Subject: Crawler for cleaning ventilation ducts with dry ice

Hello,

Our crews clean ventilation ducts with dry ice, and today somebody has to crawl in with the lance. We want a tethered, wheeled crawler that carries the blast nozzle through the duct while the operator stands outside and watches on a monitor. We build our own field equipment and would make ten a year.

The ducts are horizontal sheet metal, 650 to 900 mm high and about as wide, and the jet must reach the wall all round. Joints leave steps of up to 25 mm. The machine goes in through access doors 250 mm wide and 500 mm high, and one person carries it there, so it may weigh 18 kg at most. It should drive at 4 m a minute or more between jobs.

Our blast hose ends in a G3/4 nut, and about 1 kg of it hangs on the machine's inlet. It brings 3 mm pellets at -78 °C in air. The blasting unit can give 16 bar, and whatever the air passes through must hold that. Propose the working pressure yourselves: the compressor gives 2.5 m³ a minute, and the jet must never tip the machine over. Our control box sends 24 V and 70 W down the tether. It also holds the motor drivers, the stop button and the monitor.

Ducts are dark, dusty and wet with melt water, and the pellets charge whatever they rub against. A dead machine must come out by its tether. Wearing parts should be changed in the van with hand tools.

This is a mid-priced tool: we'll pay for reliability, not for looks. We have a general workshop with welding, printing, turning, sawing and milling, and the usual suppliers for castings, sheet, mouldings, gears, plating and circuit boards.

Regards,
Head of field equipment

The designer's answer:

**What the duct and the jet ask**

To treat all four walls alike, the nozzle should turn about the middle of the duct, so its axis must stand anywhere from 325 to 450 mm above the floor. The same machine must fold to pass a 500 mm door.

The jet sets the other hard limit. A throat of 6 mm, twice the pellet, has 28 mm². At 5 bar it passes 0.04 kg/s, or 2.0 m³/min, which suits the compressor. At about 480 m/s that recoils with 0.04 x 480 = 19 N. A light machine with a nozzle half a metre up tips easily, so 5 bar is the working pressure. The parts are still sized to hold 16.

**Four choices of layout**

| Question | Chosen | Rejected, and why |
|---|---|---|
| Nozzle height | Arm that lifts | Fixed post: set at 450 for the 900 duct, a 253 mm sweep reaches 703 and hits the roof of the 650 duct |
| Reaching all round | One bent tube that turns | Ring of eight fixed nozzles: 8 x 2.0 = 16 m³/min, against 2.5 |
| Running gear | Six driven wheels | Four wheels 210 apart: the belly, 16 above the floor, grounds on a 25 mm step before the rear wheels reach it |
| Lift drive | Screw inside the arm | Gear motor on the pivot: a 0.8 N·m motor needs a further 26:1, and a brake |

**Staying on its wheels**

The machine is 206 mm over the tyres. With 13 kg and the nozzle axis at its highest, 495 mm, it tips sideways at 128 N x 103 / 495 = 27 N. The two side housings are therefore brass. In aluminium each would be about 1.3 kg lighter, and the limit would fall to 21 N, too close to the jet's 19 N. The regulator is locked at 5 bar, and a pressure switch shuts the blast valve above 5.5, since at 6 bar the jet already gives 0.047 x 500 = 23 N. The control box also keeps the valve shut while the nozzle motor has no current, as when the arm is folded. Regulator, switch and interlocks are the buyer's, who still has to agree to them.

The blast hose is hooked to an eye 36 mm above the floor, so its drag pulls low and not on the head. At 28 the eye's collar would reach down to 18 and catch on a step; at 36 it ends at 26. The eye must be set flat, since upright it would reach down to 18.

**Wheel drive**

Each housing holds one 20 W gear motor lengthwise, 30 rpm and 2.5 N·m. A 15:30 bevel pair turns the middle axle, and spur gears of 32, 38 and 32 teeth carry the drive to the others, on a pitch of 105.

- Speed: 15 rpm on 100 mm wheels is 79 mm/s.
- Push: 4.5 N·m a side at 50 mm is 180 N in all. The tyres slip at about 100 N, so at full current grip is the limit and not the motors.

The pinion has its own shaft and bearings, which keeps tooth forces out of the gearbox.

**Lift, with a head that stays level**

The arm is a 60 x 40 stainless tube, 350 mm between pivots. A guide rod with the same offset at both ends makes a parallelogram, so the head stays level without a motor.

Head and hose (3.2 kg at 0.35 m) and the arm itself ask about 13.7 N·m when the arm is level. A jet pointing straight up adds 19 x 0.35 = 6.7, which makes 20.4. The motor turns a Tr10 x 2 screw that pulls with about 750 N on a least lever of 27.8 mm. That is rated at 20.5 N·m, with 35 at the peak. The screw locks itself.

A switch stops lowering at 17°, where the axis is 274 mm up and the turning tube clears the floor by 21. To fold further, the operator parks the tube and uses a key.

**Turning a pressurised tube in the cold**

The hose screws to a fixed inlet, in which the hollow spindle that carries the tube turns through a spring-loaded PTFE seal. The jet's line crosses the spindle's axis, so recoil puts no torque on the drive. The tube's overhang asks about 0.27 N·m (most of it the tip, 0.12 kg at 0.18 m) and the seals perhaps 0.3. The drive gives 1.4 N·m at 60 rpm.

At 16 bar the air pushes the tube out with 1.6 x 384 mm² = 614 N. Three dog-point screws hold it at 614 / (3 x 4 x 1.5) = 34 MPa. The tube's thinnest pressure wall, at the tip's O-ring, sees 1.6 x 19 / (2 x 1.5) = 10 MPa.

Aluminium shrinks more than bearing steel, so the head's bearing seats are bored 0.025 mm over. A carbon brush earths the spindle. Melt water leaves by a drain at the gear room's lowest point.

**Seeing the work**

A camera with a ring light stands on a folding mast behind the arm and looks forward past the nozzle. Mast, tilt and pan are friction joints set by hand. Motors there would need three more drives and their cores in the tether.

**Pieces at ten a year**

Only the tyre gets a mould. The rest comes from bar, plate, tube and sheet, so the housings' deep pockets have 6.5 mm corners that a 12 mm cutter can follow.

| Pieces | Material | Process |
|---|---|---|
| Side housings, mast bracket | brass C360, nickel plated | milled |
| Covers, centre frame, arm foot and nose | aluminium 6061-T6, nickel plated | milled |
| Head body and cover, mast ends, camera back | aluminium 6061-T6, anodised | milled |
| Hubs; tyres | aluminium 6061-T6; NBR | turned; moulded on |
| Axles, arm and rod pins, lift screw | stainless 303 | turned |
| Axle gears, idlers | steel C45 | hobbed |
| Lift nut, nozzle pinion | phosphor bronze | milled and threaded; hobbed |
| Spindle | stainless 420 | turned, hardened, ground |
| Arm; hatch, cheeks, struts | stainless 304 | sawn and milled; laser cut |
| Guide rod | stainless spring steel 301 | bent |
| Blast tube; tip, insert | aluminium 6061-T6 | bent soft, then hardened to T6; turned |
| Mast tube | aluminium 6063-T6 | sawn |
| Bumpers, camera sleeves | acetal | turned |

Motors, bevel gears, bearings, seals, connectors, switches and the camera module are bought.

**Leads**

The tether ends in a 14-pole M16 socket at the rear, and a rope bridle takes its pull. A coiled five-core lead feeds the arm, where a limit board serves lift and nozzle. The leads of head and camera have M8 plugs, and loops for the full lift and fold.

**Assembly and service**

1. Build each side on the bench with its gears and motor, then screw it to the centre frame.
2. Fit mast bracket, guide rod and arm foot.
3. Build the lift drive, pin it to the foot and slide the arm over it.
4. Add the finished head, then the mast with its camera.
5. Close belly and covers; fit wheels and tip.

The tip unscrews by hand and its insert slips out. A wheel comes off with one screw, and the brush is changed from outside.

**Check against the brief**

| Target | Verdict |
|---|---|
| Ducts 650 to 900 high | Met: the axis works from 274 to 495 |
| Steps of 25 | Going up forwards, the belly clears by under 1 mm, which the tyres' give may use up: it has to be measured, and the belly raised to suit; climbing to be tested. The housings' rear ends overhang the tyres, 16 above the floor, and would butt against an edge in reverse. Each therefore has a ramp that rises from the belly to 26 over 20 mm, no longer than the bumpers; going down, the rear still drags over the edge until the ramp eases it off. In reverse, with the weight an estimated 10 mm behind the middle axle, the ramps bear 128 x 115 / 286 = 51 N. At a friction of 0.3 they ask 51 x tan(26.6° + 16.7°) = 48 N, and the front tyres grip with 77 x 100 / 128 = 60 N when dry; if wet sheet leaves less than 48, the ramps must be longer and flatter; to be tested |
| Door 250 x 500 | Met: 206 x 441, arm folded and tube parked upward |
| 18 kg | Estimated at 13, nearer 15 when the pieces are added up; to be weighed |
| 4 m/min | Met by calculation: 4.7 |
| G3/4 hose, 1 kg hanging | Thread met. Weight not shown: with the jet straight up the lift has almost no margin at its rating, 20.4 of 20.5 N·m on estimated weights. The head has to be weighed and the screw's pull measured before release; if the pull falls short, the lift needs a stronger motor |
| 16 bar | Low stresses, 10 and 34 MPa against a yield of about 275; pressure test to be done |
| 2.5 m³/min | Met by calculation: 2.0 at 5 bar |
| No tipping | 19 N against 27 sideways, and an estimated 24 with the arm folded, on a level floor. Leaning on a 25 mm step lowers both; by how much is still to be worked out, and until then the valve must stay shut there; to be tested |
| 24 V, 70 W | Met by calculation. Driving with camera and light takes 62 W at the current limits. With the nozzle turning as well it would be 98 W, and 115 with the lift. The control box therefore holds each drive to 0.6 A while the nozzle turns, (2 x 0.6 + 1.5 + 0.2) x 24 = 70 W, and stops the wheels for the lift; this about halves the push, perhaps to less than the tyres' grip, so steps must be climbed with the nozzle stopped |
| -78 °C, dust, melt water | To be tested, above all the head in long blasts |
| View of jet and wall | To be tested |
| Static charge | Spindle, head, arm and chassis are bonded to the tether's earth. Head and tip are anodised, which insulates, so their contact faces must be left bare; to be tested |
| Recovery by tether | Missed where a step faces the rear; on the flat the drag is about 100 N, to be tested. The ramps slide up an edge of over 16 mm, but dead motors may then lock the tyres against it, as against a lower one: the pull has to be measured, and if it is too high, each drive needs a coupling that a cord along the tether pulls open, and the housings room for it |
| Service with hand tools | Met for tip, insert, brush and wheels. Not shown for the rotary seal, which is pressed into the hose inlet: its change must be tried, or a spare inlet carried |
| Mid price | Not costed |

Known trade-offs: the unit's full 16 bar can't be used for blasting, since from about 7 bar the jet could tip the machine (from just over 6 with the arm folded). The camera can't be re-aimed inside the duct. At full speed the jet advances 79 mm a turn, so cleaning has to go slower, at a pace still to be found.

The model below doesn't have the couplings for a dead machine. Its release waits for the measurements and tests named above, and for any changes they call for.

design.py (build123d, millimetres) builds the pieces and their assembly, and ends with product, the parts list, where each made piece names the folder of its shop programs. Its other words: bodies: what moves as one, the first standing still; joins: how the copies of a body hold; joints: a tree, each at 0 in the pose drawn; stops: copies that meet at the end of a range; loops: pins that close a linkage; couples: gears, screws, belts and cables; followers: pushed along until they touch; rolls: how it runs on the floor; springs: their two ends; cables: drawn only; order: each copy with the way it comes from, and how far; show: about six seconds of the product at work; along: threaded on before the wire is fixed; yearly: how many are made in a year; spec: the ratings, loads, sizes and flows of such a product; drives: what moves each axis; tools: tool points with their payload. Part 1 of 5:

FILE: design.py
"""Six-wheeled dry ice duct cleaning crawler: x across, y to the rear, z up; the left side is +x."""

import math
from typing import NamedTuple

from build123d import *


def sin(angle):
    return math.sin(math.radians(angle))


def cos(angle):
    return math.cos(math.radians(angle))


def tan(angle):
    return math.tan(math.radians(angle))


def ring_of(r, count, start=0):
    return [(r * cos(start + 360 * k / count), r * sin(start + 360 * k / count)) for k in range(count)]


class Holes(NamedTuple):
    """A pattern of like holes. depth is that of the full diameter or the thread; sink is a countersink's diameter, recess a counterbore's diameter and depth; a flat one has no drill point."""

    name: str
    at: list
    along: tuple
    d: float
    depth: float
    kind: str = "drill"
    through: bool = False
    sink: float = 0
    recess: tuple = ()
    fine: float = 0
    flat: bool = False

    @property
    def pitch(self):
        return self.fine or COARSE[self.d]

    @property
    def core(self):
        """Diameter and depth of the drill that opens it."""
        if self.kind == "tap":
            return round(self.d - self.pitch + 0.001, 1 if self.d > 3 else 2), self.depth + 2 * self.pitch
        return (round(self.d - (0.2 if self.d <= 13 else 0.5), 1), self.depth + (1 if self.through else 0.5)) if self.kind == "ream" else (self.d, self.depth)


class Connector(NamedTuple):
    """A round panel socket and its angled plug: the panel thread, the coupling thread and its depth, and the plug's ring, body, bend and arm."""

    panel: tuple
    tail: float
    flange: tuple
    cups: float
    thread: float
    depth: float
    core: float
    contacts: list
    ring: tuple = ()
    body: float = 0
    bend: float = 0
    arm: float = 0


PX, NX, PY, NY, PZ, NZ = (1, 0, 0), (-1, 0, 0), (0, 1, 0), (0, -1, 0), (0, 0, 1), (0, 0, -1)
SIDES = (1, -1)

# ---- Standards and fits
COARSE = {2: 0.4, 2.5: 0.45, 3: 0.5, 4: 0.7, 5: 0.8, 6: 1, 8: 1.25}
CLEAR = {2: 2.4, 2.5: 2.9, 3: 3.4, 4: 4.5, 5: 5.5}  # ISO 273, medium
SINK = {3: 6.72, 4: 8.96, 5: 11.2}  # ISO 10642 heads
CAP_HEAD = {2: (3.8, 1.5), 2.5: (4.5, 2), 3: (5.5, 2.5), 4: (7, 3), 5: (8.5, 4)}  # ISO 4762: head, key
SMALL_KEY, GRUB_KEY, BUTTON_HEAD = {3: 2, 4: 2.5, 5: 3}, {3: 1.5, 4: 2, 6: 3, 8: 4}, (7.6, 2.2)  # ISO 10642 and 7380; ISO 4026; ISO 7380 M4
SHAFT_CLIP = {6: (5.7, 0.7, 2.7, 1.3), 8: (7.6, 0.8, 3.2, 1.5), 10: (9.6, 1, 3.3, 1.8), 12: (11.5, 1, 3.3, 1.8)}  # DIN 471: groove, thickness, lug, back
BORE_CLIP = {24: (25.2, 1.2, 4.4, 2.6), 26: (27.2, 1.2, 4.5, 2.8)}  # DIN 472, likewise
CLIP_PLAY = 0.1
KEYS = {2: (1.2, 1), 3: (1.8, 1.4), 4: (2.5, 1.8)}  # DIN 6885: depth in the shaft and in the hub
BEARINGS = {  # bore, outside, width, inner ring
    "6800": (10, 19, 5, 12.9), "6801": (12, 21, 5, 14.9), "6803": (17, 26, 5, 19.9), "6805": (25, 37, 7, 28.8),
    "6900": (10, 22, 6, 13.8), "6901": (12, 24, 6, 15.8), "6000": (10, 26, 8, 15.1),
}
SLIP, RUN, PRESS, LEAD_IN = 0.03, 0.05, 0.04, 0.5
JOURNAL, TUBE_PLAY = 0.01, 0.2  # a bearing's seat over its bore; the room on each side of raw tube and sheet
END_PLAY = 0.2  # of the spindle and the pinion shafts: the rear bearing's seat is deeper by as much, so that the two bearings are never clamped against each other
DOWEL, DOWEL_L, DOWEL_GRIP = 4, 10, 0.02
DOWEL_PLAY = 0.03  # in a slot, and in the two holes of a piece that slips onto dowels close together
DOWEL_SLOT = (5, DOWEL + DOWEL_PLAY)  # length and width; of two dowels far apart, one locates in a hole and the other clocks in this slot
PULL_DOWEL, PULL_DOWEL_L, PULL_THREAD = 5, 10, (3, 5)  # DIN 7979 D, with a thread for the puller
CORD, CORD_GROOVE, CORD_DEPTH, CORD_OFFSET = 1.2, 1.6, 0.9, 1.75  # O-ring cord under the covers
ORING, ORING_GROOVE, ORING_DEPTH = 1.5, 2, 1.15
BUSH_FLANGE, SEALING_RING = 1, (4.2, 7.9, 1)  # DIN 7603 for M4
BOARD, BOARD_R, BOARD_HOLE = 1.6, 2, 3.2

# ---- Chassis; its datum is the floor under the middle axle
WHEEL_D, TYRE_W, HUB_D = 100, 26, 60
RIBS, RIB_GAP, RIB_DEPTH, TYRE_EDGE = 48, 2.6, 1.6, 1.2
AXLE_Z, PITCH = WHEEL_D / 2, 105
AXLE_Y, IDLER_Y = (-PITCH, 0, PITCH), (-PITCH / 2, PITCH / 2)
INNER, OUTER, HUB_IN, WHEEL_OUT = 25, 70, 71, 103
FRONT, REAR, BELLY, SEAM, DECK = -138, 171, 16, 82, 111
CORNER, DECK_EDGE, CHANNEL_EDGE, SEAM_EDGE, CHIN = 5, 4, 2, 0.4, 12
GRIP_NOTCH_W, GRIP_NOTCH_DEPTH, GRIP_NOTCH_Z = 8, 3, (95, 105)  # in each cover's front, to prise it off
WALL, REAR_WALL, FLOOR, ROOF, POCKET_R = 3.5, 9, 3, 3.5, 6.5
STEP_Y, STEP_Z = -124, 28  # the floor rises over the chin
LIP, LIP_PLAY, RIB_W = 1.5, 0.1, 12  # the cover's pilot lip and cross ribs
COVER_SCREW_X, COVER_SCREW_Y, COVER_RECESS = 52, (-95, 29.5, 156), 4.4
POST_D, POST_TOP = 8, SEAM - LIP - LIP_PLAY
GREASE_PORT, ARM_SOCKET, ANCHOR = (31.5, 40), (-39.5, 62), (47, 45)
BUMPER_X, BUMPER_D, BUMPER_L, BUMPER_R, BUMPER_WEB, BUMPER_SCREW = 62, 44, 20, 14, 6, 11
CABLE_PORT, CABLE_PORT_D, PORT_BUSH, PORT_RING = (148, 52), 15, (13, 14.9), 19  # the plugs pass through
FRAME_DOWELS, FRAME_SCREWS, ACCESS_PLUG = ((46, 70), (124, 30)), ((78, 26), (138, 27), (138, 73)), (10, 1, 8)  # the screws are reached past the gears, through DIN 906 plugs
RAMP_X, RAMP = (54, 64), (20, 26, 30)  # behind each housing, to slide up a step in reverse; length, and the heights between which its tip lies; it leaves the hose eye room to turn
HOSE_EYE_AT, HOSE_EYE = (-35, 36), (6, 13, 20, 36, 20)  # the blast hose's stocking is hooked on here, so that its drag acts low; thread, its length, collar, ring and eye

# ---- Wheel drive, measured along x
AXLE_D, AXLE_KEY, COLLAR_D, SHOULDER_D, BOSS_D = 12, 4, 15, 21.5, 32
GEAR_X, GEAR_W, GEAR_HUB_D = 57.5, 8, 15.5
MODULE, AXLE_TEETH, IDLER_TEETH, BACKLASH = 1.5, 32, 38, 0.1
BEARING_X, SEAL_X, SEAL_W, BOSS_X, HUB_SEAT_X, AXLE_END = (68, 76), 84, 5, 89, 90.7, 99
AXLE_CLIP_X = BEARING_X[1] + BEARINGS["6901"][2]
AXLE_LAND_D, AXLE_LAND_X = AXLE_D - RUN, (AXLE_CLIP_X + 0.5, 87)  # the bearing slips over the seal's land without touching it
AXLE_LEAD, AXLE_NECK_D, AXLE_NECK_R = 25, 8.6, 0.6  # the square's flats run out in a neck, from which a cone leads the lip up to its land
KEY_X, KEY_L, DRIVE_KEY_L, CLIP_EDGE = 66.5, 8, 16, 1.4
WHEEL_SQUARE, WHEEL_SQUARE_R = 9, 1.6
HUB_RECESS_D, HUB_BOSS_D, HUB_GROOVE = 50, 22, (57, 10)
IDLER_PIN_D, IDLER_BUSH_D, IDLER_SEAT_D, IDLER_BOSS_D, IDLER_BOSS_X, IDLER_HEAD, IDLER_EDGE = 8, 12, 14, 22, 73, (17, 1.5), 1
MOTOR_X, MOTOR_Y, MOTOR_D, MOTOR_GEAR, MOTOR_CAN_D, MOTOR_CAN, MOTOR_BOSS, MOTOR_PCD = 42, 55, 26, 44, 25, 42, 14, 20
MOTOR_SHAFT, MOTOR_SHAFT_L, MOTOR_FLAT = 6, 16, 0.5
BEVEL_MODULE, BEVEL_TEETH, BEVEL_FACE, BEVEL_X, BEVEL_BORE, BEVEL_HUB_D, BEVEL_HUB_Y = 1.25, (15, 30), 7, 49, 8, 14, 27
BEVEL_PIN, BEVEL_PIN_Y = (2.5, 12), 23.5  # ISO 8752
SHAFT_NOSE_Y, SHAFT_REAR_Y, SHAFT_HEAD = 14, 43, (14, 50.5)  # the pinion's own shaft takes the tooth force: 920 N on its front bearing at the peak, which bears 1270
MOTOR_KEY, MOTOR_KEY_L, MOTOR_KEY_Y = 2, 10, 39.5
BRACKET_X, BRACKET_LUG, BRACKET_Y, BRACKET_FOOT, BRACKET_HEAD, BRACKET_NOTCH = (29, 55), (56.5, 58, 66), 24, 31, 67, (45, 72)
BRACKET_COLLAR_D, BRACKET_RELIEF, BRACKET_PEGS, BRACKET_PEG_Y = 18.5, (25, 3), (7.5, 7), 38
DRIVE_PLATE_T, DRIVE_PLATE_H, DRIVE_PLATE_PEGS = 4, 44, (8, 17)
STEADY_X, STEADY_W, STEADY_TOP, STEADY_FOOT, STEADY_SHOULDER_D = (37, 45), 23, 62, (36, 31), 16.5  # it carries the drive axle's inner end
STEADY_SCREW_Y, STEADY_DOWEL_Y = 13, 5

# ---- Centre frame
RAIL_FRONT, RAIL_TOP, RAIL_GAP, RAIL_GAP_END = -114, 22, 14, -40
BLOCK_FRONT, BAY_X, BAY_Y, BAY_TOP, BAY_R = 40, 17, (62, 165), 67, 8.5
PLATE_FRONT, PLATE_T, PLATE_X, GASKET_T, GASKET_FITTED = 55, 2, 24.5, 1, 0.85
BAY_RIM = BELLY + PLATE_T + GASKET_FITTED
PLATE_SCREWS = [(side * 21, y) for side in SIDES for y in (66, 113, 160)]
MAIN_BOARD, MAIN_BOARD_Y, STANDOFF_D, STANDOFF_L, STANDOFF_THREAD = (31, 80), 106, 4.2, 8, 4
MAIN_BOARD_HOLES = [(x, y) for x in (-11.5, 11.5) for y in (-35.5, 35.5)]
MAIN_PLUGS = {"tether": (0, 26), 1: (-10.5, 14), -1: (10.5, 14), "arm": (0, 5), "camera": (4, -4)}  # the board lies with its tether plug to the front
TETHER_Z, CAMERA_SOCKET = 40, (-4, 61)

# ---- Arm; its datum is the lower pivot, with z along the arm and y toward its back
PIVOT, ARM_ANGLE, LIFT_RANGE = (35, 112), 72.5, 70
ARM_W, ARM_FRONT, ARM_BACK, ARM_WALL, ARM_R = 40, -14, 46, 1.5, 3
ARM_L, ARM_TAIL, ARM_MOUTH, ARM_MID = 350, -16, 25, (ARM_FRONT + ARM_BACK) / 2
ARM_TOP, ARM_INSIDE = ARM_L - 20, ARM_BACK - ARM_WALL
NOSE_R, NOSE_FLANGE, NOSE_ROOT_R, NOSE_PLUG, NOSE_POCKET = 12.5, 2, 8.5, 16, (13.5, 19, 13)
ARM_PIN_D, ARM_PIN_HEAD = 10, (20, 3)
GRIPS_AT = ((8, 160), (20, 290))  # where the coiled lead and the head's lead pass the right side
HATCH, HATCH_T, HATCH_WINDOW, HATCH_PORT_D, HATCH_SCREWS = (-11, 22, 54, 182), 1.5, (-7, 17, 66, 110), 18, ((4, 59), (4, 125), (4, 177))  # over the limit board's sockets
GRIPS = ((12, 10.8, 2.4, 6.4, 16), (10, 9, 2.1, 5.6, 14))  # their bushings: hole, its flats, neck, head's height, length
ROD_OFFSET, ROD_D, ROD_CRANK, ROD_NECK, ROD_R, ROD_THREAD = (-40, -29), 6, 15, 78, 30, 13
EYE_R, EYE_W, EYE_L, EYE_GRIP, ROD_PIN_D, ROD_PIN_HEAD, ROD_PIN_KNOB = 6.5, 10, 18, 8, 6, (10, 2), (10, 8)
FOOT_W, FOOT_LUG_R, FOOT_TOP, FOOT_REAR, FORK_W, FORK_R = 34.6, 13, 92, 88, 20, 8
FOOT_RECESS = (12, 98, 2, 3.5)  # in its front: half width, lower edge, depth, corner
FOOT_SCREWS = [(side * 9, y) for side in SIDES for y in (68, 81)]

# ---- Lift drive inside the arm
CRANK, CRANK_ANGLE, CRANK_R, CRANK_W, CRANK_ROOT = 35, 56, 8, 22, 127
STRUT_L, STRUT_W, STRUT_T, STRUT_PIN_D, STRUT_X = 72, 14, 3, 8, 12.1
SCREW_Y, SCREW_D, SCREW_LEAD, SCREW_TIP_D, SCREW_HEAD, SCREW_RELIEF = 26, 10, 2, 6, (14, 16.5), (7.4, 102, 105)
CREST_CLEARANCE = 0.25  # ISO 2904 Tr10 x 2: the roots of screw and nut are each cut so much deeper than the other's crests
NUT_X, NUT_H, NUT_L, NUT_RAMP, OVERRUN = 12, 22, 18, (4, 2), 1.2
LIFT_X, LIFT_FACE, LIFT_BED, TIP_WALL, TIP_WALL_X, TIP_BUSH_D = 17, 8, 37.15, 8, 10, 10
THRUST_Z, THRUST_SHOULDER_D, CHAMBER_D, CHAMBER_Z, LIFT_TOP, LIFT_PLATE_T, LIFT_PILOT = 108, 22, 30, 119.5, 136, 4, 2
LIFT_MOTOR_D, LIFT_GEAR, LIFT_CAN, LIFT_BOSS, LIFT_PCD, LIFT_GRUB_Z, LIFT_CORNER = 28, 33, 38, 16, 22, 128.5, 13.5
LIFT_SCREW_Z = (62, 111)  # the screws in the frame's bed and in its block
WIPER_T, WIPER_FITTED, WIPER_GRIP, WIPER_SLOT, WIPER_PLATE_T, WIPER_SCREWS = 2, 1.7, 0.15, (20.5, 37.5), 1.5, ((-6, 14), (6, 14), (0, 40.8))  # shuts the drive off from the arm's mouth
LIMIT_BOARD, LIMIT_BOARD_Z, LIMIT_PLUGS, PLUG_MOUTH = (30, 80), 76, {"coil": (-5, 6), "lift": (9, 6), "nozzle": (-8, -9)}, (6.3, 2.4)
SWEEP_STOP, NOZZLE_CUT, SWITCH_X = 17, 15, 7  # arm angles; the turning tube would meet the floor at 13.5
SWITCH, SWITCH_FREE, SWITCH_PINS, SWITCH_HOLE, PLUNGER_X, PLUNGER_D, PLUNGER_TRAVEL = (13.3, 5.3, 6.5), 8.5, (-5.08, 0, 5.08), 1.4, -1.5, 1.6, 2
SWITCH_TRIP, SWITCH_LEAD = 0.8, 2.4  # the switch opens when pressed so far, with the nut's end so far past its plunger

# ---- Head; its datum is the nozzle axis in the cover's face
HEAD_OFFSET, HEAD_X, HEAD_TOP, HEAD_BOTTOM, HEAD_L, HEAD_COVER = (-102, 44.5), 35, 34, -76, 70, 10
NOTCH_Y, NOTCH_Z, TONGUE_X, TONGUE_BOTTOM, HEAD_EDGE = 52, -10, 21.1, -66.5, 1
CHEEK_R, CHEEK_T, CHEEK_TOP, CHEEK_SCREWS = 35, 3, -20, ((61, -26), (61, -62))
HEAD_AXLE_D, STUB_D, STUB_L, STUB_HEX, STUB_HEX_L, STUB_THREAD, STUB_GROOVE, STUB_BORE = 12, 13, 27, 19, 4.5, 13, (12, 22.5, 23.6), (8.5, 20)
HEAD_SCREWS = [(side * 26.5, z) for side in SIDES for z in (25.5, -21, -67.5)]
HEAD_DOWELS, HEAD_DOWEL_DEPTH = ((-30, 16), (30, -59)), 5
HEAD_MODULE, SPINDLE_TEETH, PINION_TEETH, HEAD_GEAR_Y = 1, 52, 42, 14
PINION_Z = -HEAD_MODULE * (SPINDLE_TEETH + PINION_TEETH) / 2
RECESS_D, RECESS_DEPTH, NOSE_HOLE_D, CAP_FACE, CAP_SCREW = 33, 5, 25.6, 5.5, (5, 6)
RECESS_LIP_D = RECESS_D - 2 * RECESS_DEPTH
CAP_D, CAP_T, CAP_BOSS, PINION_COLLAR_D, PINION_CUP = 24, 2, (8.5, 11), 19.5, (10, 12)  # pairs are a diameter and where it ends
COVER_BOSS_Y, COVER_BOSS_WALL, FRONT_SEAL_Y, FRONT_SEAL = 13, 3, 1.5, (32, 4)
GEAR_ROOM_R, GEAR_ROOM_Y, PINION_ROOM_R, EAR_X, EAR_R, CUSP_R, HEAD_PLATE_T = 28, 23, 24, 24, 6, 4, 4
LEDGE_Y = GEAR_ROOM_Y + HEAD_PLATE_T
FLAT_D, FLAT_GEAR, FLAT_CAN, FLAT_DRIVER, FLAT_PINS, FLAT_BOSS, FLAT_PCD, FLAT_SHAFT_L = 32, 33, 16, 7, (5, 2, 2), 16, 26, 14  # the pins' count, pitch and length
MOTOR_ROOM, LEAD_WAY, POD_WALL = (33, 86), (-13, -33, 8), 2  # diameter and floor; x, z and diameter
DRAIN_Y, DRAIN_THREAD, WEEP_D = 18, (5, 4), 3  # melt water leaves the motor room through its plate, and the gear room at its lowest point
SPINDLE_SEAT_D, SPINDLE_COLLAR, GEAR_SPACER_D, REAR_BEARING_Y, SPINDLE_NOSE, SPINDLE_LEAD = 28, (33, 35), 31, 36, (20, 62), (20, 1.5)  # the lead-in's angle and length
COLD_PLAY = 0.025  # the aluminium seats of the head's three bearings shrink by up to as much in the dry ice's cold
VENT_D, VENT_Y, VENT_Z, VENT_ROOM_Y, VENT_LIP_D, HEAD_SOCKET_Y = 33, 48, 12, 52.5, 22, 44
LOCK_Y, LOCK_SCREW, LOCK_DOG, LOCK_SCREWS = 28.5, (6, 8), (4, 1.5), 3  # ISO 4028; the dogs bear 40 MPa at 16 bar and the drive's peak, either way round
SLIP_RING, HEAD_HOLLOWS = (21, 24.5, 8), (25.5, 24.5, 14, 38)  # bore, outside and length; x, z, diameter and depth
INLET_D, INLET_Y, INLET_FLANGE_D, INLET_PCD, INLET_SEAT, ROTARY_SEAL = 34, 54, 50, 42, (8, 3), (28, 5)
INLET_BEND_Y, INLET_TILT, INLET_FACE, INLET_END = 66, 15, 12, 28  # the stub rises, so that a ferrule of 38 clears the lowered arm by 10
G34, G34_PITCH, HOSE_BORE = 26.44, 1.814, 19  # ISO 228 G3/4 for the blast hose
TUBE_D, BORE, TUBE_LEGS, TUBE_R, TUBE_BEND, TUBE_ROLL, TUBE_EDGE = 22, 16, (70, 79), 50, 75, 45, 0.6
TUBE_SEAT, TUBE_SOCKET_D, TUBE_RING_Y = 37, 22.1, 32.5
TIP_L, TIP_THREAD, TIP_SPIGOT, TIP_PITCH, TIP_MOUTH_D = 142, 18, 14, 1, 7.5
TIP_SEAT_D, TIP_LEAD, TIP_LEAD_R = 19, (18, 1.5), (0.1, 1)  # the O-ring's seat in the tube; its lead-in to ISO 3601-2: angle and length, outer and inner edge
TIP_COLLAR = (TIP_SEAT_D - 2 * RUN, 2)  # diameter and length; it backs the O-ring, and keeps it past the lead-in
INSERT_D, INSERT_L, INSERT_HEAD, INSERT_CONE, INSERT_BELL = 14, 42, (16.9, 9), 22, 22  # a Laval nozzle, before a barrel in which the pellets gain speed
THROAT = 6  # twice a pellet of 3; at the working 5 bar it passes 2 m3/min and recoils with 19 N; it takes 27 N to tip the robot in any pose in which the tube turns, and 24 N when it is folded

# ---- Mast and camera; the mast's datum is its pivot, with z along it and y toward its back
MAST_PIVOT, MAST_ANGLE, MAST_MOST, MAST_W, MAST_WALL, MAST_TUBE, MAST_PLUG = (113.5, 97), 40, 80, 25, 2, (33, 217), 20
MAST_SLOT, MAST_BRACKET_FRONT, MAST_BRACKET_SCREW, MAST_BRACKET_DOWEL = 26, 98, (19.5, 148), (19.5, 130)
MAST_LEAD_IN, MAST_LEAD_OUT, LEAD_HOLE_D = 75, (4, 143), 6
TILT_AT, TILT_R, TILT_RANGE = (15, 233), 12, 45
YOKE_X, YOKE_TOP, PAN_Y, PAN_ANGLE, PAN_RANGE, PAN_PIN_R, PAN_GROOVE = 21, 10.5, 64, 20, 90, 15, (4.2, 3.5)
YOKE_POCKET, YOKE_PORTS = (15, 18, 46, 4), ((45, -3), (54, 0))
BOLT_D, BOLT_L, BOLT_HEAD, BOLT_THREAD, BOLT_KEY = 8, 25, (16.5, 10), 7.5, 5  # springs and shim ride in on the bolt, through its head's bore
SLOT_EDGE = 1
WASHER_D, WASHER_T, WASHER_SEAT_D = 18, 1, 18.4
STIFF_SPRING, SOFT_SPRING = (0.9, 1.25, 1, 2), (0.6, 1.05, 0.75, 1)  # DIN 2093 A16 and B16: thickness, free and fitted height, how many nest
SHIM = (8.1, 14, 0.5)  # DIN 988; it is chosen from 0.3 to 0.7 to give the springs their fitted height
CAMERA_FOOT_D, CAMERA_FOOT_T, CAMERA_SQUARE, CAMERA_D = 54, 8, 50, 48
CAMERA_FRONT, CAMERA_FLANGE, CAMERA_JOINT, CAMERA_BACK, CAMERA_CORNER, CAMERA_NOSE_R = -26, 12, 16, 25, 20, 2.5
CAMERA_BORE, WINDOW_D, WINDOW_LIP, WINDOW_T, WINDOW_Y, CAMERA_PILOT, BACK_RING = 42, 39, 2, 3, -22.8, 2, 44
SLEEVE_D, SLEEVE_BORE, LED_BOARD_Y, LED_BOARD_HOLE, LED_RINGS, LED_LEGS, LED_HOLE = 41.8, 38, -12.8, 15, ((11, 12), (16.5, 18)), 2.54, 0.9
LED_LEAD_AT = (14, 1.3)
LENS_RING = (17.5, 7.5)  # pressed between board and window, it keeps the LEDs' glare from the lens
MODULE_W, MODULE_HOLES, MODULE_POST, LENS_D, BOARD_PIN, BOARD_PIN_AT = 25, 10.5, 10, 14, (2.5, 30), (0, 14)
RING_AT, RING_D, RING_BORE, RING_L, RING_SLOT, ROPE_D = (26, 448), 32, 20, 12, 10, 2.5

# ---- Connectors and cables
M8 = Connector((10, 0.75), 12, (13, 3), 3, 8, 7, 5.4, ring_of(1.7, 4, 45), (10, 11), 12.5, 19, 24)  # IEC 61076-2-104
M12 = Connector((16, 1.5), 15, (20, 4), 4, 12, 9, 8.4, ring_of(2.75, 4, 45) + [(0, 0)], (17, 18), 16, 31, 19)  # IEC 61076-2-101
M16 = M12._replace(core=11, contacts=ring_of(4.2, 10) + ring_of(1.7, 4, 45))
PLUG_TURN = 50
GLAND_THREAD, GLAND_HEX, GLAND_L, GLAND_BORE = 6, 11, 12, 4.2
STUD_THREAD, STUD_HEX, STUD_SLEEVE = 4, (7, 3), (5, 16)
COIL_D, COIL_R, COIL_TURNS, COIL_START, COIL_ENDS = 6.5, 14, 4.5, 27, ((-38, -143, 124), (-44, -29, 240))
LEAD_D, HEAD_LEAD_D, SOCKET_LEAD_D, WIRE_D = 4, 4.8, 3, 2.5

# ---- The carbon brush that earths the spindle
BRUSH_W, BRUSH_L, BRUSH_WEAR, BRUSH_PLAY = 4, 11, 5.5, 0.1
BRUSH_SPRING, BRUSH_FREE, BRUSH_WIRE, BRUSH_TURNS, BRUSH_LEAD_D, BRUSH_TERMINAL = 7, 16, 0.25, 12, 0.9, (5.5, 0.6)  # the spring's fitted and free length; the terminal's width and thickness
HOLDER_D, HOLDER_L, BRUSH_CAP, BRUSH_CAP_SLOT = 8, 16, (10, 1, 5), (1.6, 1.5)  # the cap's thread, pitch and length; its slot's width and depth

# ---- Places worked out from the sizes
ARM = Pos(0, *PIVOT) * Rot(90 - ARM_ANGLE, 0, 0)
MAST = Pos(0, *MAST_PIVOT) * Rot(MAST_ANGLE - 90, 0, 0)


def spot(place, x=0, y=0, z=0):
    return tuple((place * Pos(x, y, z)).position)


def way(place, direction):
    return tuple(Vector(spot(place, *direction)) - place.position)


def nut_place(angle):
    """Where the lift nut stands along the arm when the arm is at that angle."""
    across, along = CRANK * sin(CRANK_ANGLE + angle), -CRANK * cos(CRANK_ANGLE + angle)
    return along + math.sqrt(STRUT_L**2 - (across - SCREW_Y) ** 2)


HEAD_PIVOT = spot(ARM, 0, ARM_MID, ARM_L)[1:]
HEAD = Pos(0, HEAD_PIVOT[0] + HEAD_OFFSET[0], HEAD_PIVOT[1] + HEAD_OFFSET[1])
ROD_FOOT, ROD_TOP = [(y + ROD_OFFSET[0], z + ROD_OFFSET[1]) for y, z in (PIVOT, HEAD_PIVOT)]
CRANK_PIN = (PIVOT[0] + CRANK * cos(CRANK_ANGLE), PIVOT[1] + CRANK * sin(CRANK_ANGLE))
NUT_HIGH, NUT_LOW = nut_place(ARM_ANGLE), nut_place(ARM_ANGLE - LIFT_RANGE)
LIFT_STOPS = (NUT_LOW - NUT_L / 2 - OVERRUN, NUT_HIGH + NUT_L / 2 + OVERRUN)
SWITCHES_AT = {  # x and z on the limit board
    "lower limit": (0, NUT_LOW - NUT_L / 2 + SWITCH_LEAD),
    "upper limit": (0, NUT_HIGH + NUT_L / 2 - SWITCH_LEAD),
    "sweep stop": (SWITCH_X, nut_place(SWEEP_STOP) - NUT_L / 2 + SWITCH_LEAD),
    "nozzle cut-out": (-SWITCH_X, nut_place(NOZZLE_CUT) - NUT_L / 2 + SWITCH_LEAD),
}
LIMIT_SCREWS = [(0, LIFT_STOPS[0] - TIP_WALL / 2), (-11, LIFT_SCREW_Z[1]), (11, LIFT_SCREW_Z[1])]
LIFT_SCREWS = [(0, LIFT_SCREW_Z[0]), (-13, LIFT_SCREW_Z[1]), (13, LIFT_SCREW_Z[1])]
NOSE_SCREWS = [(side * 9, ARM_TOP - NOSE_PLUG / 2) for side in SIDES]
ROD_SPAN = math.dist(ROD_FOOT, ROD_TOP)
ROD_SHANK = math.sqrt(ROD_SPAN**2 - (ROD_NECK * sin(ROD_CRANK)) ** 2) - ROD_NECK * cos(ROD_CRANK)
ROD_ANGLE = math.degrees(math.atan2(ROD_TOP[1] - ROD_FOOT[1], ROD_FOOT[0] - ROD_TOP[0]) - math.asin(ROD_NECK * sin(ROD_CRANK) / ROD_SPAN))
ROD_START = EYE_L - EYE_GRIP
ROD_LEGS = [leg - ROD_START - ROD_R * tan(ROD_CRANK / 2) for leg in (ROD_SHANK, ROD_NECK)]
ROD = Location(Plane((0, *ROD_FOOT), x_dir=(0, sin(ROD_ANGLE), cos(ROD_ANGLE)), z_dir=(0, -cos(ROD_ANGLE), sin(ROD_ANGLE))))
ROD_END = ROD * Pos(0, 0, ROD_SHANK) * Rot(0, ROD_CRANK, 0) * Pos(0, 0, ROD_NECK) * Rot(180, 0, 0)
TUBE = HEAD * Location(Plane((0, TUBE_SEAT, 0), x_dir=(-sin(TUBE_ROLL), 0, -cos(TUBE_ROLL)), z_dir=NY))
TUBE_END = Pos(TUBE_R, 0, TUBE_LEGS[0]) * Rot(0, TUBE_BEND, 0) * Pos(-TUBE_R, 0, TUBE_LEGS[1])
INLET_STUB = Pos(0, 0, INLET_BEND_Y) * Rot(INLET_TILT, 0, 0)
YOKE = Pos(spot(MAST, 0, *TILT_AT))
CAMERA = YOKE * Pos(0, PAN_Y, YOKE_TOP + WASHER_T + CAMERA_FOOT_T) * Rot(0, 0, PAN_ANGLE)
LENS = CAMERA * Pos(0, 0, CAMERA_SQUARE / 2) * Rot(-90, 0, 0)


# ---- Features that many pieces share
def at(point, z, x=None):
    """A place whose z points along z."""
    return Location(Plane(point, x_dir=x or (PY if abs(z[0]) > 0.5 else PX), z_dir=z))


def outline(*corners):
    """A polygon; a third number rounds that corner."""
    with BuildSketch() as flat:
        with BuildLine():
            Polyline(*[c[:2] for c in corners], close=True)
        make_face()
        for u, v, r in [c for c in corners if len(c) > 2 and c[2]]:
            fillet(flat.vertices().sort_by_distance((u, v, 0))[0], r)
    return flat.sketch


def oblong(u0, u1, v0, v1, r=0):
    return outline((u0, v0, r), (u1, v0, r), (u1, v1, r), (u0, v1, r))


def discs(d, *centres):
    with BuildSketch() as flat:
        with Locations(*centres or [(0, 0)]):
            Circle(d / 2)
    return flat.sketch


def hexagon(flats):
    with BuildSketch() as flat:
        RegularPolygon(flats / 2, 6, major_radius=False)
    return flat.sketch


def blended(shape, r, *corners):
    """Rounds the corners of a shape that lie nearest to these points."""
    with BuildSketch() as flat:
        add(shape)
        fillet([flat.vertices().sort_by_distance((u, v, 0))[0] for u, v in corners], r)
    return flat.sketch


def grown(shape, amount):
    with BuildSketch() as flat:
        add(shape)
        offset(amount=amount)
    return flat.sketch


def cord_groove(room):
    """The groove for the O-ring cord round a room."""
    return grown(room, CORD_OFFSET + CORD_GROOVE / 2) - grown(room, CORD_OFFSET - CORD_GROOVE / 2)


def prism(sketch, axis, start, end, mode=Mode.ADD):
    """Extrudes a sketch from start to end along x (drawn in y, z), y (drawn in x, z) or z."""
    plane, along = {"x": (Plane.YZ, PX), "y": (Plane.XZ, PY), "z": (Plane.XY, PZ)}[axis]
    extrude(Pos(Vector(along) * min(start, end)) * (plane * sketch), amount=abs(end - start), dir=along, mode=mode)


def contour(*points):
    """A half section through the z axis, from diameters and heights."""
    return Plane.XZ * outline(*[(p[0] / 2, *p[1:]) for p in points])


def steps(start, *rows):
    """The half section of a stepped round: from start, each row is a diameter and where it ends."""
    points, z = [(0, start)], start
    for d, end in rows:
        points, z = points + [(d, z), (d, end)], end
    return contour(*points, (0, z))


def lead_in(d, mouth, inward):
    """The half section of the chamfer at a bore's mouth."""
    return contour((0, mouth), (d + 2 * LEAD_IN, mouth), (d, mouth + inward * LEAD_IN), (0, mouth + inward * LEAD_IN))


def ease(piece, size, *rims):
    """Chamfers the rims, each named by its diameter and height."""
    circles = piece.edges().filter_by(GeomType.CIRCLE)
    chamfer([e for e in circles for d, z in rims if abs(2 * e.radius - d) < 0.004 and (e.arc_center - Vector(0, 0, z)).length < 0.004], size)


def groove(d, start, end):
    revolve(contour((d, start), (d + 30, start), (d + 30, end), (d, end)), Axis.Z, mode=Mode.SUBTRACT)


def clip_groove(d, face, toward):
    """Diameter, start and end of the DIN 471 groove beside a face."""
    return SHAFT_CLIP[d][0], *sorted((face, face + toward * (SHAFT_CLIP[d][1] + CLIP_PLAY)))


def keyseat(width, start, length):
    with BuildSketch() as flat:
        with Locations((0, start + length / 2)):
            SlotOverall(length, width, rotation=90)
    return flat.sketch


def dowel_slot(centre, other):
    """A dowel's slot, which points at the other dowel."""
    with BuildSketch() as flat:
        with Locations(centre):
            SlotOverall(*DOWEL_SLOT, rotation=math.degrees(math.atan2(other[1] - centre[1], other[0] - centre[0])))
    return flat.sketch


def keyway(d, width):
    return oblong(0, d / 2 + KEYS[width][1], -width / 2, width / 2)


def blind_keyway(d, width):
    with BuildSketch() as flat:
        SlotCenterPoint((d / 4, 0), (d / 2 + KEYS[width][1], 0), width)
    return flat.sketch


def bore(tool, *places):
    """Takes a revolved half section out at each place."""
    solid = Solid.revolve(tool.face(), 360, Axis.Z)
    add([place * solid for place in places], mode=Mode.SUBTRACT)


def drill(*patterns):
    for h in patterns:
        mouth = [(h.recess[0], 0), h.recess, (h.d, h.recess[1])] if h.recess else [(h.sink, 0), (h.d, (h.sink - h.d) / 2)] if h.sink else [(h.d, 0)]
        core, floor = h.core
        pilot = [(core, h.depth), (core, floor)] if h.kind != "drill" else []
        end = [(0, h.depth)] if h.through else [*pilot, (0, floor + (0 if h.flat else core / 2 / tan(59)))]
        bore(contour((0, 0), *mouth, (h.d, h.depth), *end), *[at(point, h.along) for point in h.at])


def tooth_gap(module, count):
    """The gap between two involute teeth of 20 degrees, on +x."""
    pitch = module * count / 2
    base, root, tip = pitch * cos(20), pitch - 1.25 * module, pitch + 1.2 * module
    involute = lambda r: math.degrees(math.sqrt((r / base) ** 2 - 1) - math.acos(base / r))
    half = lambda r: 90 / count + math.degrees(BACKLASH / 2 / pitch) - involute(pitch) + involute(max(r, base))
    left, right = [[(r * cos(half(r)), side * r * sin(half(r))) for r in (root, pitch, tip)] for side in SIDES]
    with BuildSketch() as flat:
        with BuildLine():
            ThreePointArc(*left)
            Line(left[2], right[2])
            ThreePointArc(*right)
            Line(right[0], left[0])
        make_face()
    return flat.sketch


def teeth(module, count):
    """A spur gear's outline, with a tooth on +x."""
    gap = tooth_gap(module, count)
    with BuildSketch() as flat:
        Circle(module * (count / 2 + 1))
        with PolarLocations(0, count, 180 / count):
            add(gap, mode=Mode.SUBTRACT)
    return flat.sketch


def bent(d, inside, legs, r, angle):
    """Sweeps a round along a leg on z, a bend toward +x and a second leg."""
    with BuildLine(Plane.XZ, mode=Mode.PRIVATE) as path:
        first = Line((0, 0), (0, legs[0]))
        CenterArc((r, legs[0]), r, 180, -angle)
        PolarLine((r - r * cos(angle), first.length + r * sin(angle)), legs[1], 90 - angle)
    sweep(discs(d) - discs(inside) if inside else discs(d), path.line)


# ---- Chassis
def housing_outline():
    return outline((INNER, FRONT), (OUTER, FRONT, CORNER), (OUTER, REAR, CORNER), (INNER, REAR))


def housing_pocket(inset=0.0, front=FRONT + WALL):
    return oblong(INNER + WALL + inset, OUTER - WALL - inset, front + inset, REAR - REAR_WALL - inset, POCKET_R - inset)


def chin():
    return outline((FRONT, BELLY), (FRONT + CHIN, BELLY), (FRONT, BELLY + CHIN))


def rear_ramp():
    length, tip, top = RAMP
    return outline((REAR, BELLY), (REAR + length, tip, 2), (REAR + length, top), (REAR, top))


def housing_slot():
    return dowel_slot(*FRAME_DOWELS)


def cover_rooms():
    inset = LIP + LIP_PLAY
    starts = [FRONT + WALL + inset] + [y + RIB_W / 2 for y in COVER_SCREW_Y[:-1]]
    return [oblong(INNER + WALL + inset, OUTER - WALL - inset, start, y - RIB_W / 2, POCKET_R) for start, y in zip(starts, COVER_SCREW_Y)]


def diagonal(reach, lean):
    """Two opposite corners of a rectangle about the origin."""
    return [(side * reach[0], lean * side * reach[1]) for side in SIDES]


STEADY_MID = sum(STEADY_X) / 2
BRACKET_SCREWS, BRACKET_DOWELS = [[(MOTOR_X + x, BRACKET_PEG_Y + y) for x, y in diagonal(BRACKET_PEGS, lean)] for lean in SIDES]
STEADY_SCREWS, STEADY_DOWELS = [[(STEADY_MID, side * y) for side in SIDES] for y in (STEADY_SCREW_Y, STEADY_DOWEL_Y)]
FLOOR_SCREWS = [(COVER_SCREW_X, y) for y in COVER_SCREW_Y[::2]] + BRACKET_SCREWS + STEADY_SCREWS


def housing_holes(side):
    holes = {
        "floor": Holes("posts, motor bracket and steady", [(side * x, y, BELLY) for x, y in FLOOR_SCREWS], PZ, CLEAR[4], FLOOR, through=True, sink=SINK[4]),
        "idlers": Holes("idler pins", [(side * IDLER_BOSS_X, y, AXLE_Z) for y in IDLER_Y], (-side, 0, 0), IDLER_SEAT_D, IDLER_BOSS_X - OUTER + WALL, "ream", True, IDLER_SEAT_D + 2 * LEAD_IN),
        "pegs": Holes("dowels of motor bracket and steady", [(side * x, y, BELLY) for x, y in BRACKET_DOWELS + STEADY_DOWELS], PZ, PULL_DOWEL - DOWEL_GRIP, FLOOR, "ream", True),
        "frame": Holes("frame screws", [(side * INNER, *p) for p in FRAME_SCREWS], (side, 0, 0), CLEAR[5], WALL, through=True),
        "access": Holes("access to the frame screws", [(side * OUTER, *p) for p in FRAME_SCREWS], (-side, 0, 0), ACCESS_PLUG[0], WALL, "tap", True, fine=ACCESS_PLUG[1]),
        "dowels": Holes("rear dowel", [(side * INNER, *FRAME_DOWELS[1])], (side, 0, 0), DOWEL, WALL, "ream", True),
        "cables": Holes("cable port", [(side * INNER, *CABLE_PORT)], (side, 0, 0), CABLE_PORT_D, WALL, through=True, sink=CABLE_PORT_D + 2 * LEAD_IN),
        "grease": Holes("grease port", [(side * GREASE_PORT[0], FRONT, GREASE_PORT[1])], PY, 4, WALL + POCKET_R, "tap", True),
        "bumper": Holes("bumper", [(side * BUMPER_X, REAR, SEAM - BUMPER_SCREW)], NY, 4, 5.5, "tap"),
        "anchor": Holes("bridle anchor", [(side * ANCHOR[0], REAR, ANCHOR[1])], NY, 4, 5.5, "tap"),
    }
    if side < 0:
        holes["socket"] = Holes("arm socket", [(ARM_SOCKET[0], FRONT, ARM_SOCKET[1])], PY, M12.panel[0], WALL + POCKET_R, "tap", True, fine=M12.panel[1])
        holes["eye"] = Holes("hose eye", [(HOSE_EYE_AT[0], REAR, HOSE_EYE_AT[1])], NY, HOSE_EYE[0], REAR_WALL + 1, "tap", True)
    return holes


def make_housing(side):
    seat, clip = BEARINGS["6901"][1], BORE_CLIP[24]
    with BuildPart() as housing:
        prism(housing_outline(), "z", BELLY, SEAM)
        chamfer(housing.edges().group_by(Axis.Z)[-1], SEAM_EDGE)
        prism(chin(), "x", INNER, OUTER, Mode.SUBTRACT)
        prism(rear_ramp(), "x", *RAMP_X)
        prism(discs(BOSS_D, *[(y, AXLE_Z) for y in AXLE_Y]), "x", OUTER, BOSS_X)
        prism(discs(IDLER_BOSS_D, *[(y, AXLE_Z) for y in IDLER_Y]), "x", OUTER, IDLER_BOSS_X)
        prism(housing_pocket(), "z", STEP_Z, SEAM, Mode.SUBTRACT)
        prism(housing_pocket(front=STEP_Y), "z", BELLY + FLOOR, STEP_Z, Mode.SUBTRACT)
        prism(cord_groove(housing_pocket()), "z", SEAM - CORD_DEPTH, SEAM, Mode.SUBTRACT)
        prism(housing_slot(), "x", INNER, INNER + WALL, Mode.SUBTRACT)
        axles = [at((0, y, AXLE_Z), PX) for y in AXLE_Y]
        bore(steps(OUTER - WALL, (SHOULDER_D, BEARING_X[0]), (seat, AXLE_CLIP_X), (clip[0], AXLE_CLIP_X + clip[1] + CLIP_PLAY), (seat, BOSS_X)), *axles)  # bearings 6901, DIN 472 ring and seal
        bore(lead_in(seat, BOSS_X, -1), *axles)
        if side < 0:
            mirror(about=Plane.YZ, mode=Mode.REPLACE)
        drill(*housing_holes(side).values())
    return housing.part


def make_left_housing():
    return make_housing(1)


def make_right_housing():
    return make_housing(-1)


def cover_holes(side):
    return {
        "screws": Holes("cover screws", [(side * COVER_SCREW_X, y, DECK) for y in COVER_SCREW_Y], NZ, CLEAR[4], DECK - SEAM + LIP, through=True, recess=(8, COVER_RECESS + SEALING_RING[2])),
        "bumper": Holes("bumper", [(side * BUMPER_X, REAR, SEAM + BUMPER_SCREW)], NY, 4, 5.5, "tap"),
    }


def grip_notch():
    return oblong(FRONT - GRIP_NOTCH_W, FRONT + GRIP_NOTCH_DEPTH, *GRIP_NOTCH_Z, 2)


def make_cover(side):
    with BuildPart() as cover:
        prism(housing_outline(), "z", SEAM, DECK)
        chamfer([e for e in cover.edges().group_by(Axis.Z)[-1] if e.center().X > INNER + 1], DECK_EDGE)
        prism(outline((INNER, DECK), (INNER, DECK - CHANNEL_EDGE), (INNER + CHANNEL_EDGE, DECK)), "y", FRONT, REAR, Mode.SUBTRACT)
        prism(grip_notch(), "x", INNER, INNER + GRIP_NOTCH_W, Mode.SUBTRACT)
        prism(housing_pocket(LIP_PLAY), "z", SEAM - LIP, SEAM)
        for room in cover_rooms():
            prism(room, "z", SEAM - LIP, DECK - ROOF, Mode.SUBTRACT)
        if side < 0:
            mirror(about=Plane.YZ, mode=Mode.REPLACE)
        drill(*cover_holes(side).values())
    return cover.part


def make_left_cover():
    return make_cover(1)


def make_right_cover():
    return make_cover(-1)


def frame_side():
    return outline((RAIL_FRONT, BELLY), (PLATE_FRONT - 0.5, BELLY), (PLATE_FRONT - 0.5, BAY_RIM), (REAR, BAY_RIM), (REAR, SEAM), (BLOCK_FRONT, SEAM), (BLOCK_FRONT, RAIL_TOP), (RAIL_FRONT, RAIL_TOP))


def rail_gap():
    return keyseat(RAIL_GAP, RAIL_FRONT - RAIL_GAP, RAIL_GAP_END - RAIL_FRONT + RAIL_GAP)


def bay():
    return oblong(-BAY_X, BAY_X, *BAY_Y, BAY_R)


def ring_groove(d, centre=(0, 0)):
    """The face groove of an O-ring with that bore."""
    return discs(d + ORING + ORING_GROOVE, centre) - discs(d + ORING - ORING_GROOVE, centre)


def frame_side_holes(side):
    x, inward = side * INNER, (-side, 0, 0)
    return [
        Holes("housing screws into the bay", [(x, *p) for p in FRAME_SCREWS[:2]], inward, 5, INNER - BAY_X, "tap", True),
        Holes("housing screw over the bay", [(x, *FRAME_SCREWS[2])], inward, 5, 10, "tap"),
        Holes("housing dowel, front", [(x, *FRAME_DOWELS[0])], inward, DOWEL - DOWEL_GRIP, DOWEL_L - WALL + 1, "ream"),
        Holes("housing dowel, rear", [(x, *FRAME_DOWELS[1])], inward, DOWEL - DOWEL_GRIP, INNER - BAY_X, "ream", True),
        Holes("cable port", [(x, *CABLE_PORT)], inward, CABLE_PORT_D, INNER - BAY_X, through=True),
    ]

FRAME_HOLES = {
    "plate": Holes("belly plate", [(*p, BAY_RIM) for p in PLATE_SCREWS], PZ, 3, 8.5, "tap"),
    "foot": Holes("arm foot", [(*p, SEAM) for p in FOOT_SCREWS], NZ, 5, 10.3, "tap"),
    "mast": Holes("mast bracket", [(side * MAST_BRACKET_SCREW[0], MAST_BRACKET_SCREW[1], SEAM) for side in SIDES], NZ, 4, 7, "tap"),
    "dowels": Holes("mast bracket dowels", [(side * MAST_BRACKET_DOWEL[0], MAST_BRACKET_DOWEL[1], SEAM) for side in SIDES], NZ, DOWEL - DOWEL_GRIP, 6, "ream"),
    "tether": Holes("tether socket", [(0, REAR, TETHER_Z)], NY, M16.panel[0], REAR - BAY_Y[1], "tap", True, fine=M16.panel[1]),
    "camera": Holes("camera socket", [(CAMERA_SOCKET[0], REAR, CAMERA_SOCKET[1])], NY, M8.panel[0], REAR - BAY_Y[1], "tap", True, fine=M8.panel[1]),
}


def make_centre_frame():
    with BuildPart() as frame:
        prism(frame_side(), "x", -INNER, INNER)
        prism(rail_gap(), "z", BELLY, RAIL_TOP, Mode.SUBTRACT)
        prism(bay(), "z", BAY_RIM, BAY_TOP, Mode.SUBTRACT)
        for side in SIDES:
            prism(ring_groove(PORT_RING, CABLE_PORT), "x", side * INNER, side * (INNER - ORING_DEPTH), Mode.SUBTRACT)
            drill(*frame_side_holes(side))
        drill(*FRAME_HOLES.values())
    return frame.part


def plate_outline():
    return oblong(-PLATE_X, PLATE_X, PLATE_FRONT, REAR, 2)


PLATE_HOLES = [
    Holes("screws", [(*p, 0) for p in PLATE_SCREWS], PZ, CLEAR[3], PLATE_T, through=True, sink=SINK[3]),
    Holes("standoffs", [(x, MAIN_BOARD_Y + y, 0) for x, y in MAIN_BOARD_HOLES], PZ, STANDOFF_D, PLATE_T, through=True),
]


def make_belly_plate():
    with BuildPart() as plate:
        prism(plate_outline(), "z", 0, PLATE_T)
        drill(*PLATE_HOLES)
    return plate.part


def make_belly_gasket():
    with BuildPart() as gasket:
        prism(plate_outline(), "z", 0, GASKET_T)
        prism(bay(), "z", 0, GASKET_T, Mode.SUBTRACT)
        prism(discs(CLEAR[3], *PLATE_SCREWS), "z", 0, GASKET_T, Mode.SUBTRACT)
    return gasket.part


POST_L = POST_TOP - BELLY - FLOOR
POST_HOLES = [Holes("floor screw", [(0, 0, 0)], PZ, 4, 11, "tap"), Holes("cover screw", [(0, 0, POST_L)], NZ, 4, 11, "tap")]


def make_cover_post():
    with BuildPart() as post:
        revolve(steps(0, (POST_D, POST_L)), Axis.Z)
        ease(post, LEAD_IN, (POST_D, 0), (POST_D, POST_L))
        drill(*POST_HOLES)
    return post.part


BRACKET_END, SHAFT_FRONT_END, SHAFT_REAR_END = MOTOR_Y - DRIVE_PLATE_T, BEVEL_HUB_Y + BEARINGS["6900"][2], SHAFT_REAR_Y + BEARINGS["6801"][2]
BRACKET_COLLAR_END = SHAFT_REAR_Y - END_PLAY
PEG_DEPTH = PULL_DOWEL_L - FLOOR + 0.5


def bracket_face():
    (x0, x1), (lug, root, chin), (x, z) = BRACKET_X, BRACKET_LUG, BRACKET_NOTCH
    return outline((x0, BELLY + FLOOR), (x1, BELLY + FLOOR), (x1, root, 10), (lug, chin), (lug, POST_TOP), (x, POST_TOP), (x, z, 4.5), (x0, z))  # leads pass through the notch


def bracket_reliefs():
    """Across the front for the pinion's hub, and across the back for the motor screws' heads."""
    half = BRACKET_RELIEF[0] / 2
    return [(oblong(-2 * OUTER, 2 * OUTER, BRACKET_FOOT, BRACKET_HEAD), BRACKET_Y, BEVEL_HUB_Y), (oblong(-2 * OUTER, 2 * OUTER, AXLE_Z - half, AXLE_Z + half), BRACKET_END, BRACKET_END - BRACKET_RELIEF[1])]


def bracket_holes(side):
    back = lambda lean: [(side * MOTOR_X + x, BRACKET_END, AXLE_Z + z) for x, z in diagonal(DRIVE_PLATE_PEGS, lean)]
    return {
        "plate": Holes("motor plate", back(1), NY, 3, 7, "tap"),
        "plate dowels": Holes("motor plate's dowels", back(-1), NY, DOWEL - DOWEL_GRIP, DOWEL_L - DRIVE_PLATE_T, "ream"),
        "floor": Holes("floor screws", [(side * x, y, BELLY + FLOOR) for x, y in BRACKET_SCREWS], PZ, 4, 8.5, "tap"),
        "floor dowels": Holes("floor dowels", [(side * x, y, BELLY + FLOOR) for x, y in BRACKET_DOWELS], PZ, PULL_DOWEL + DOWEL_PLAY, PEG_DEPTH, "ream"),
        "cover": Holes("cover screw", [(side * COVER_SCREW_X, COVER_SCREW_Y[1], POST_TOP)], NZ, 4, 10, "tap"),
    }


def make_motor_bracket(side):
    front, rear, axis = BEARINGS["6900"][1], BEARINGS["6801"][1], at((MOTOR_X, 0, AXLE_Z), PY)
    with BuildPart() as bracket:
        prism(bracket_face(), "y", BRACKET_Y, BRACKET_END)
        for relief, start, end in bracket_reliefs():
            prism(relief, "y", start, end, Mode.SUBTRACT)
        bore(steps(BEVEL_HUB_Y, (front, SHAFT_FRONT_END), (BRACKET_COLLAR_D, BRACKET_COLLAR_END), (rear, SHAFT_REAR_END)), axis)  # bearings 6900 and 6801
        bore(lead_in(front, BEVEL_HUB_Y, 1), axis)
        bore(lead_in(rear, SHAFT_REAR_END, -1), axis)
        if side < 0:
            mirror(about=Plane.YZ, mode=Mode.REPLACE)
        drill(*bracket_holes(side).values())
    return bracket.part


def make_left_motor_bracket():
    return make_motor_bracket(1)


def make_right_motor_bracket():
    return make_motor_bracket(-1)


DRIVE_PLATE_HOLES = {
    "boss": Holes("motor boss", [(0, 0, 0)], PY, MOTOR_BOSS, DRIVE_PLATE_T, "ream", True),
    "motor": Holes("motor screws", [(x, 0, z) for x, z in ring_of(MOTOR_PCD / 2, 4, 45)], PY, CLEAR[2.5], DRIVE_PLATE_T, through=True),
    "screws": Holes("bracket screws", [(x, 0, z) for x, z in diagonal(DRIVE_PLATE_PEGS, 1)], PY, CLEAR[3], DRIVE_PLATE_T, through=True),
    "dowels": Holes("dowels", [(x, 0, z) for x, z in diagonal(DRIVE_PLATE_PEGS, -1)], PY, DOWEL + DOWEL_PLAY, DRIVE_PLATE_T, "ream", True),
}


def drive_plate_outline():
    return oblong(-MOTOR_D / 2, MOTOR_D / 2, -DRIVE_PLATE_H / 2, DRIVE_PLATE_H / 2, 3)


def make_drive_motor_plate():
    with BuildPart() as plate:
        prism(drive_plate_outline(), "y", 0, DRIVE_PLATE_T)
        drill(*DRIVE_PLATE_HOLES.values())
    return plate.part


STEADY_SEAT_X = STEADY_X[1] - BEARINGS["6800"][2]
STEADY_HOLES = [
    Holes("floor screws", [(*p, BELLY + FLOOR) for p in STEADY_SCREWS], PZ, 4, 8.5, "tap"),
    Holes("floor dowels", [(*p, BELLY + FLOOR) for p in STEADY_DOWELS], PZ, PULL_DOWEL + DOWEL_PLAY, PEG_DEPTH, "ream"),
]


def steady_face():
    half = [(STEADY_FOOT[0] / 2, BELLY + FLOOR, 0), (STEADY_FOOT[0] / 2, STEADY_FOOT[1], 0), (STEADY_W / 2, STEADY_FOOT[1], 4.5), (STEADY_W / 2, STEADY_TOP, 8)]
    return outline(*half, *[(-y, z, r) for y, z, r in reversed(half)])


def make_axle_steady():
    seat, axis = BEARINGS["6800"][1], at((0, 0, AXLE_Z), PX)
    with BuildPart() as steady:
        prism(steady_face(), "x", *STEADY_X)
        bore(steps(STEADY_X[0], (STEADY_SHOULDER_D, STEADY_SEAT_X), (seat, STEADY_X[1])), axis)  # bearing 6800
        bore(lead_in(seat, STEADY_X[1], -1), axis)
        drill(*STEADY_HOLES)
    return steady.part


BUMPER_HOLES = Holes("screws", [(0, side * BUMPER_SCREW, BUMPER_L) for side in SIDES], NZ, CLEAR[4], BUMPER_L, through=True, recess=(8, BUMPER_L - BUMPER_WEB))


def make_bumper():
    with BuildPart() as bumper:
        revolve(contour((0, 0), (BUMPER_D, 0), (BUMPER_D, BUMPER_L, BUMPER_R), (0, BUMPER_L)), Axis.Z)
        drill(BUMPER_HOLES)
    return bumper.part


RING_HOLES = Holes("rope ends", [(side * (RING_D + RING_BORE) / 4, 0, 0) for side in SIDES], PZ, ROPE_D, RING_L, through=True)


def make_bridle_ring():
    with BuildPart() as ring:
        revolve(contour((RING_BORE, 0), (RING_D, 0), (RING_D, RING_L), (RING_BORE, RING_L)), Axis.Z)
        ease(ring, LEAD_IN, *[(d, z) for d in (RING_D, RING_BORE) for z in (0, RING_L)])
        prism(oblong(-RING_SLOT / 2, RING_SLOT / 2, 0, RING_D), "z", 0, RING_L, Mode.SUBTRACT)  # the tether is laid in here
        drill(RING_HOLES)
    return ring.part


# ---- Wheel drive; round pieces lie along z, which counts outward from the robot's middle
AXLE_HOLE = Holes("wheel screw", [(0, 0, AXLE_END)], NZ, 5, 10, "tap")
AXLE_NECK_X = AXLE_LAND_X[1] + (AXLE_LAND_D - AXLE_NECK_D) / 2 / tan(AXLE_LEAD)
AXLE_NECK_END = AXLE_NECK_X + (AXLE_LAND_D - AXLE_NECK_D) / 2


def axle_seats(driven):
    """The circlip's groove, and the keyseat's start and length."""
    key = DRIVE_KEY_L if driven else KEY_L
    return clip_groove(AXLE_D, BEVEL_X if driven else GEAR_X, -1), (KEY_X - key, key)


def wheel_square(play=0.0):
    half = (WHEEL_SQUARE - play) / 2
    return oblong(-half, half, -half, half, WHEEL_SQUARE_R)


def make_axle(driven=False):
    clip, seat = axle_seats(driven)
    start, width = STEADY_SEAT_X if driven else clip[1] - CLIP_EDGE, BEARINGS["6901"][2]
    rows = [(BEARINGS["6800"][0] + JOURNAL, STEADY_X[1])] if driven else []
    rows += [(AXLE_D - SLIP, BEARING_X[0]), (AXLE_D + JOURNAL, BEARING_X[0] + width), (COLLAR_D, BEARING_X[1]), (AXLE_D + JOURNAL, AXLE_LAND_X[0]), (AXLE_LAND_D, AXLE_END)]
    with BuildPart() as axle:
        revolve(steps(start, *rows), Axis.Z)
        ease(axle, 0.3, (rows[0][0], start))
        ease(axle, 1, rows[-1])
        revolve(contour((AXLE_LAND_D, AXLE_LAND_X[1]), (AXLE_NECK_D, AXLE_NECK_X, AXLE_NECK_R), (AXLE_LAND_D, AXLE_NECK_END), (COLLAR_D, AXLE_NECK_X)), Axis.Z, mode=Mode.SUBTRACT)
        groove(*clip)
        prism(keyseat(AXLE_KEY, *seat), "x", AXLE_D / 2 - KEYS[AXLE_KEY][0], AXLE_D, Mode.SUBTRACT)
        prism(discs(COLLAR_D) - wheel_square(SLIP), "z", AXLE_NECK_X, AXLE_END, Mode.SUBTRACT)
        drill(AXLE_HOLE)
    return axle.part


def make_drive_axle():
    return make_axle(driven=True)


MOTOR_KEYWAY_Y = MOTOR_KEY_Y - 0.3
PINION_SHAFT_HOLES = [
    Holes("motor shaft", [(0, 0, SHAFT_HEAD[1])], NZ, MOTOR_SHAFT, 13, "ream", sink=MOTOR_SHAFT + 2 * LEAD_IN),
    Holes("spring pin", [(BEVEL_BORE / 2, 0, BEVEL_PIN_Y)], NX, BEVEL_PIN[0], BEVEL_BORE, through=True),
]


def make_pinion_shaft():
    front, rear = BEARINGS["6900"][0] + JOURNAL, BEARINGS["6801"][0] + JOURNAL
    with BuildPart() as shaft:
        revolve(steps(SHAFT_NOSE_Y, (BEVEL_BORE - SLIP, BEVEL_HUB_Y), (front, SHAFT_FRONT_END), (rear - 0.11, SHAFT_REAR_Y), (rear, SHAFT_REAR_END), SHAFT_HEAD), Axis.Z)
        ease(shaft, 0.3, (BEVEL_BORE - SLIP, SHAFT_NOSE_Y), (front, BEVEL_HUB_Y), SHAFT_HEAD)
        drill(*PINION_SHAFT_HOLES)
        prism(keyway(MOTOR_SHAFT, MOTOR_KEY), "z", MOTOR_KEYWAY_Y, SHAFT_HEAD[1], Mode.SUBTRACT)
    return shaft.part


AXLE_GEAR_HOLES = Holes("lightening holes", [(*p, 0) for p in ring_of(14.5, 6, 30)], PZ, 9, GEAR_W, through=True)
IDLER_HOLES = Holes("lightening holes", [(*p, 0) for p in ring_of(16.5, 6)], PZ, 12.5, GEAR_W, through=True)
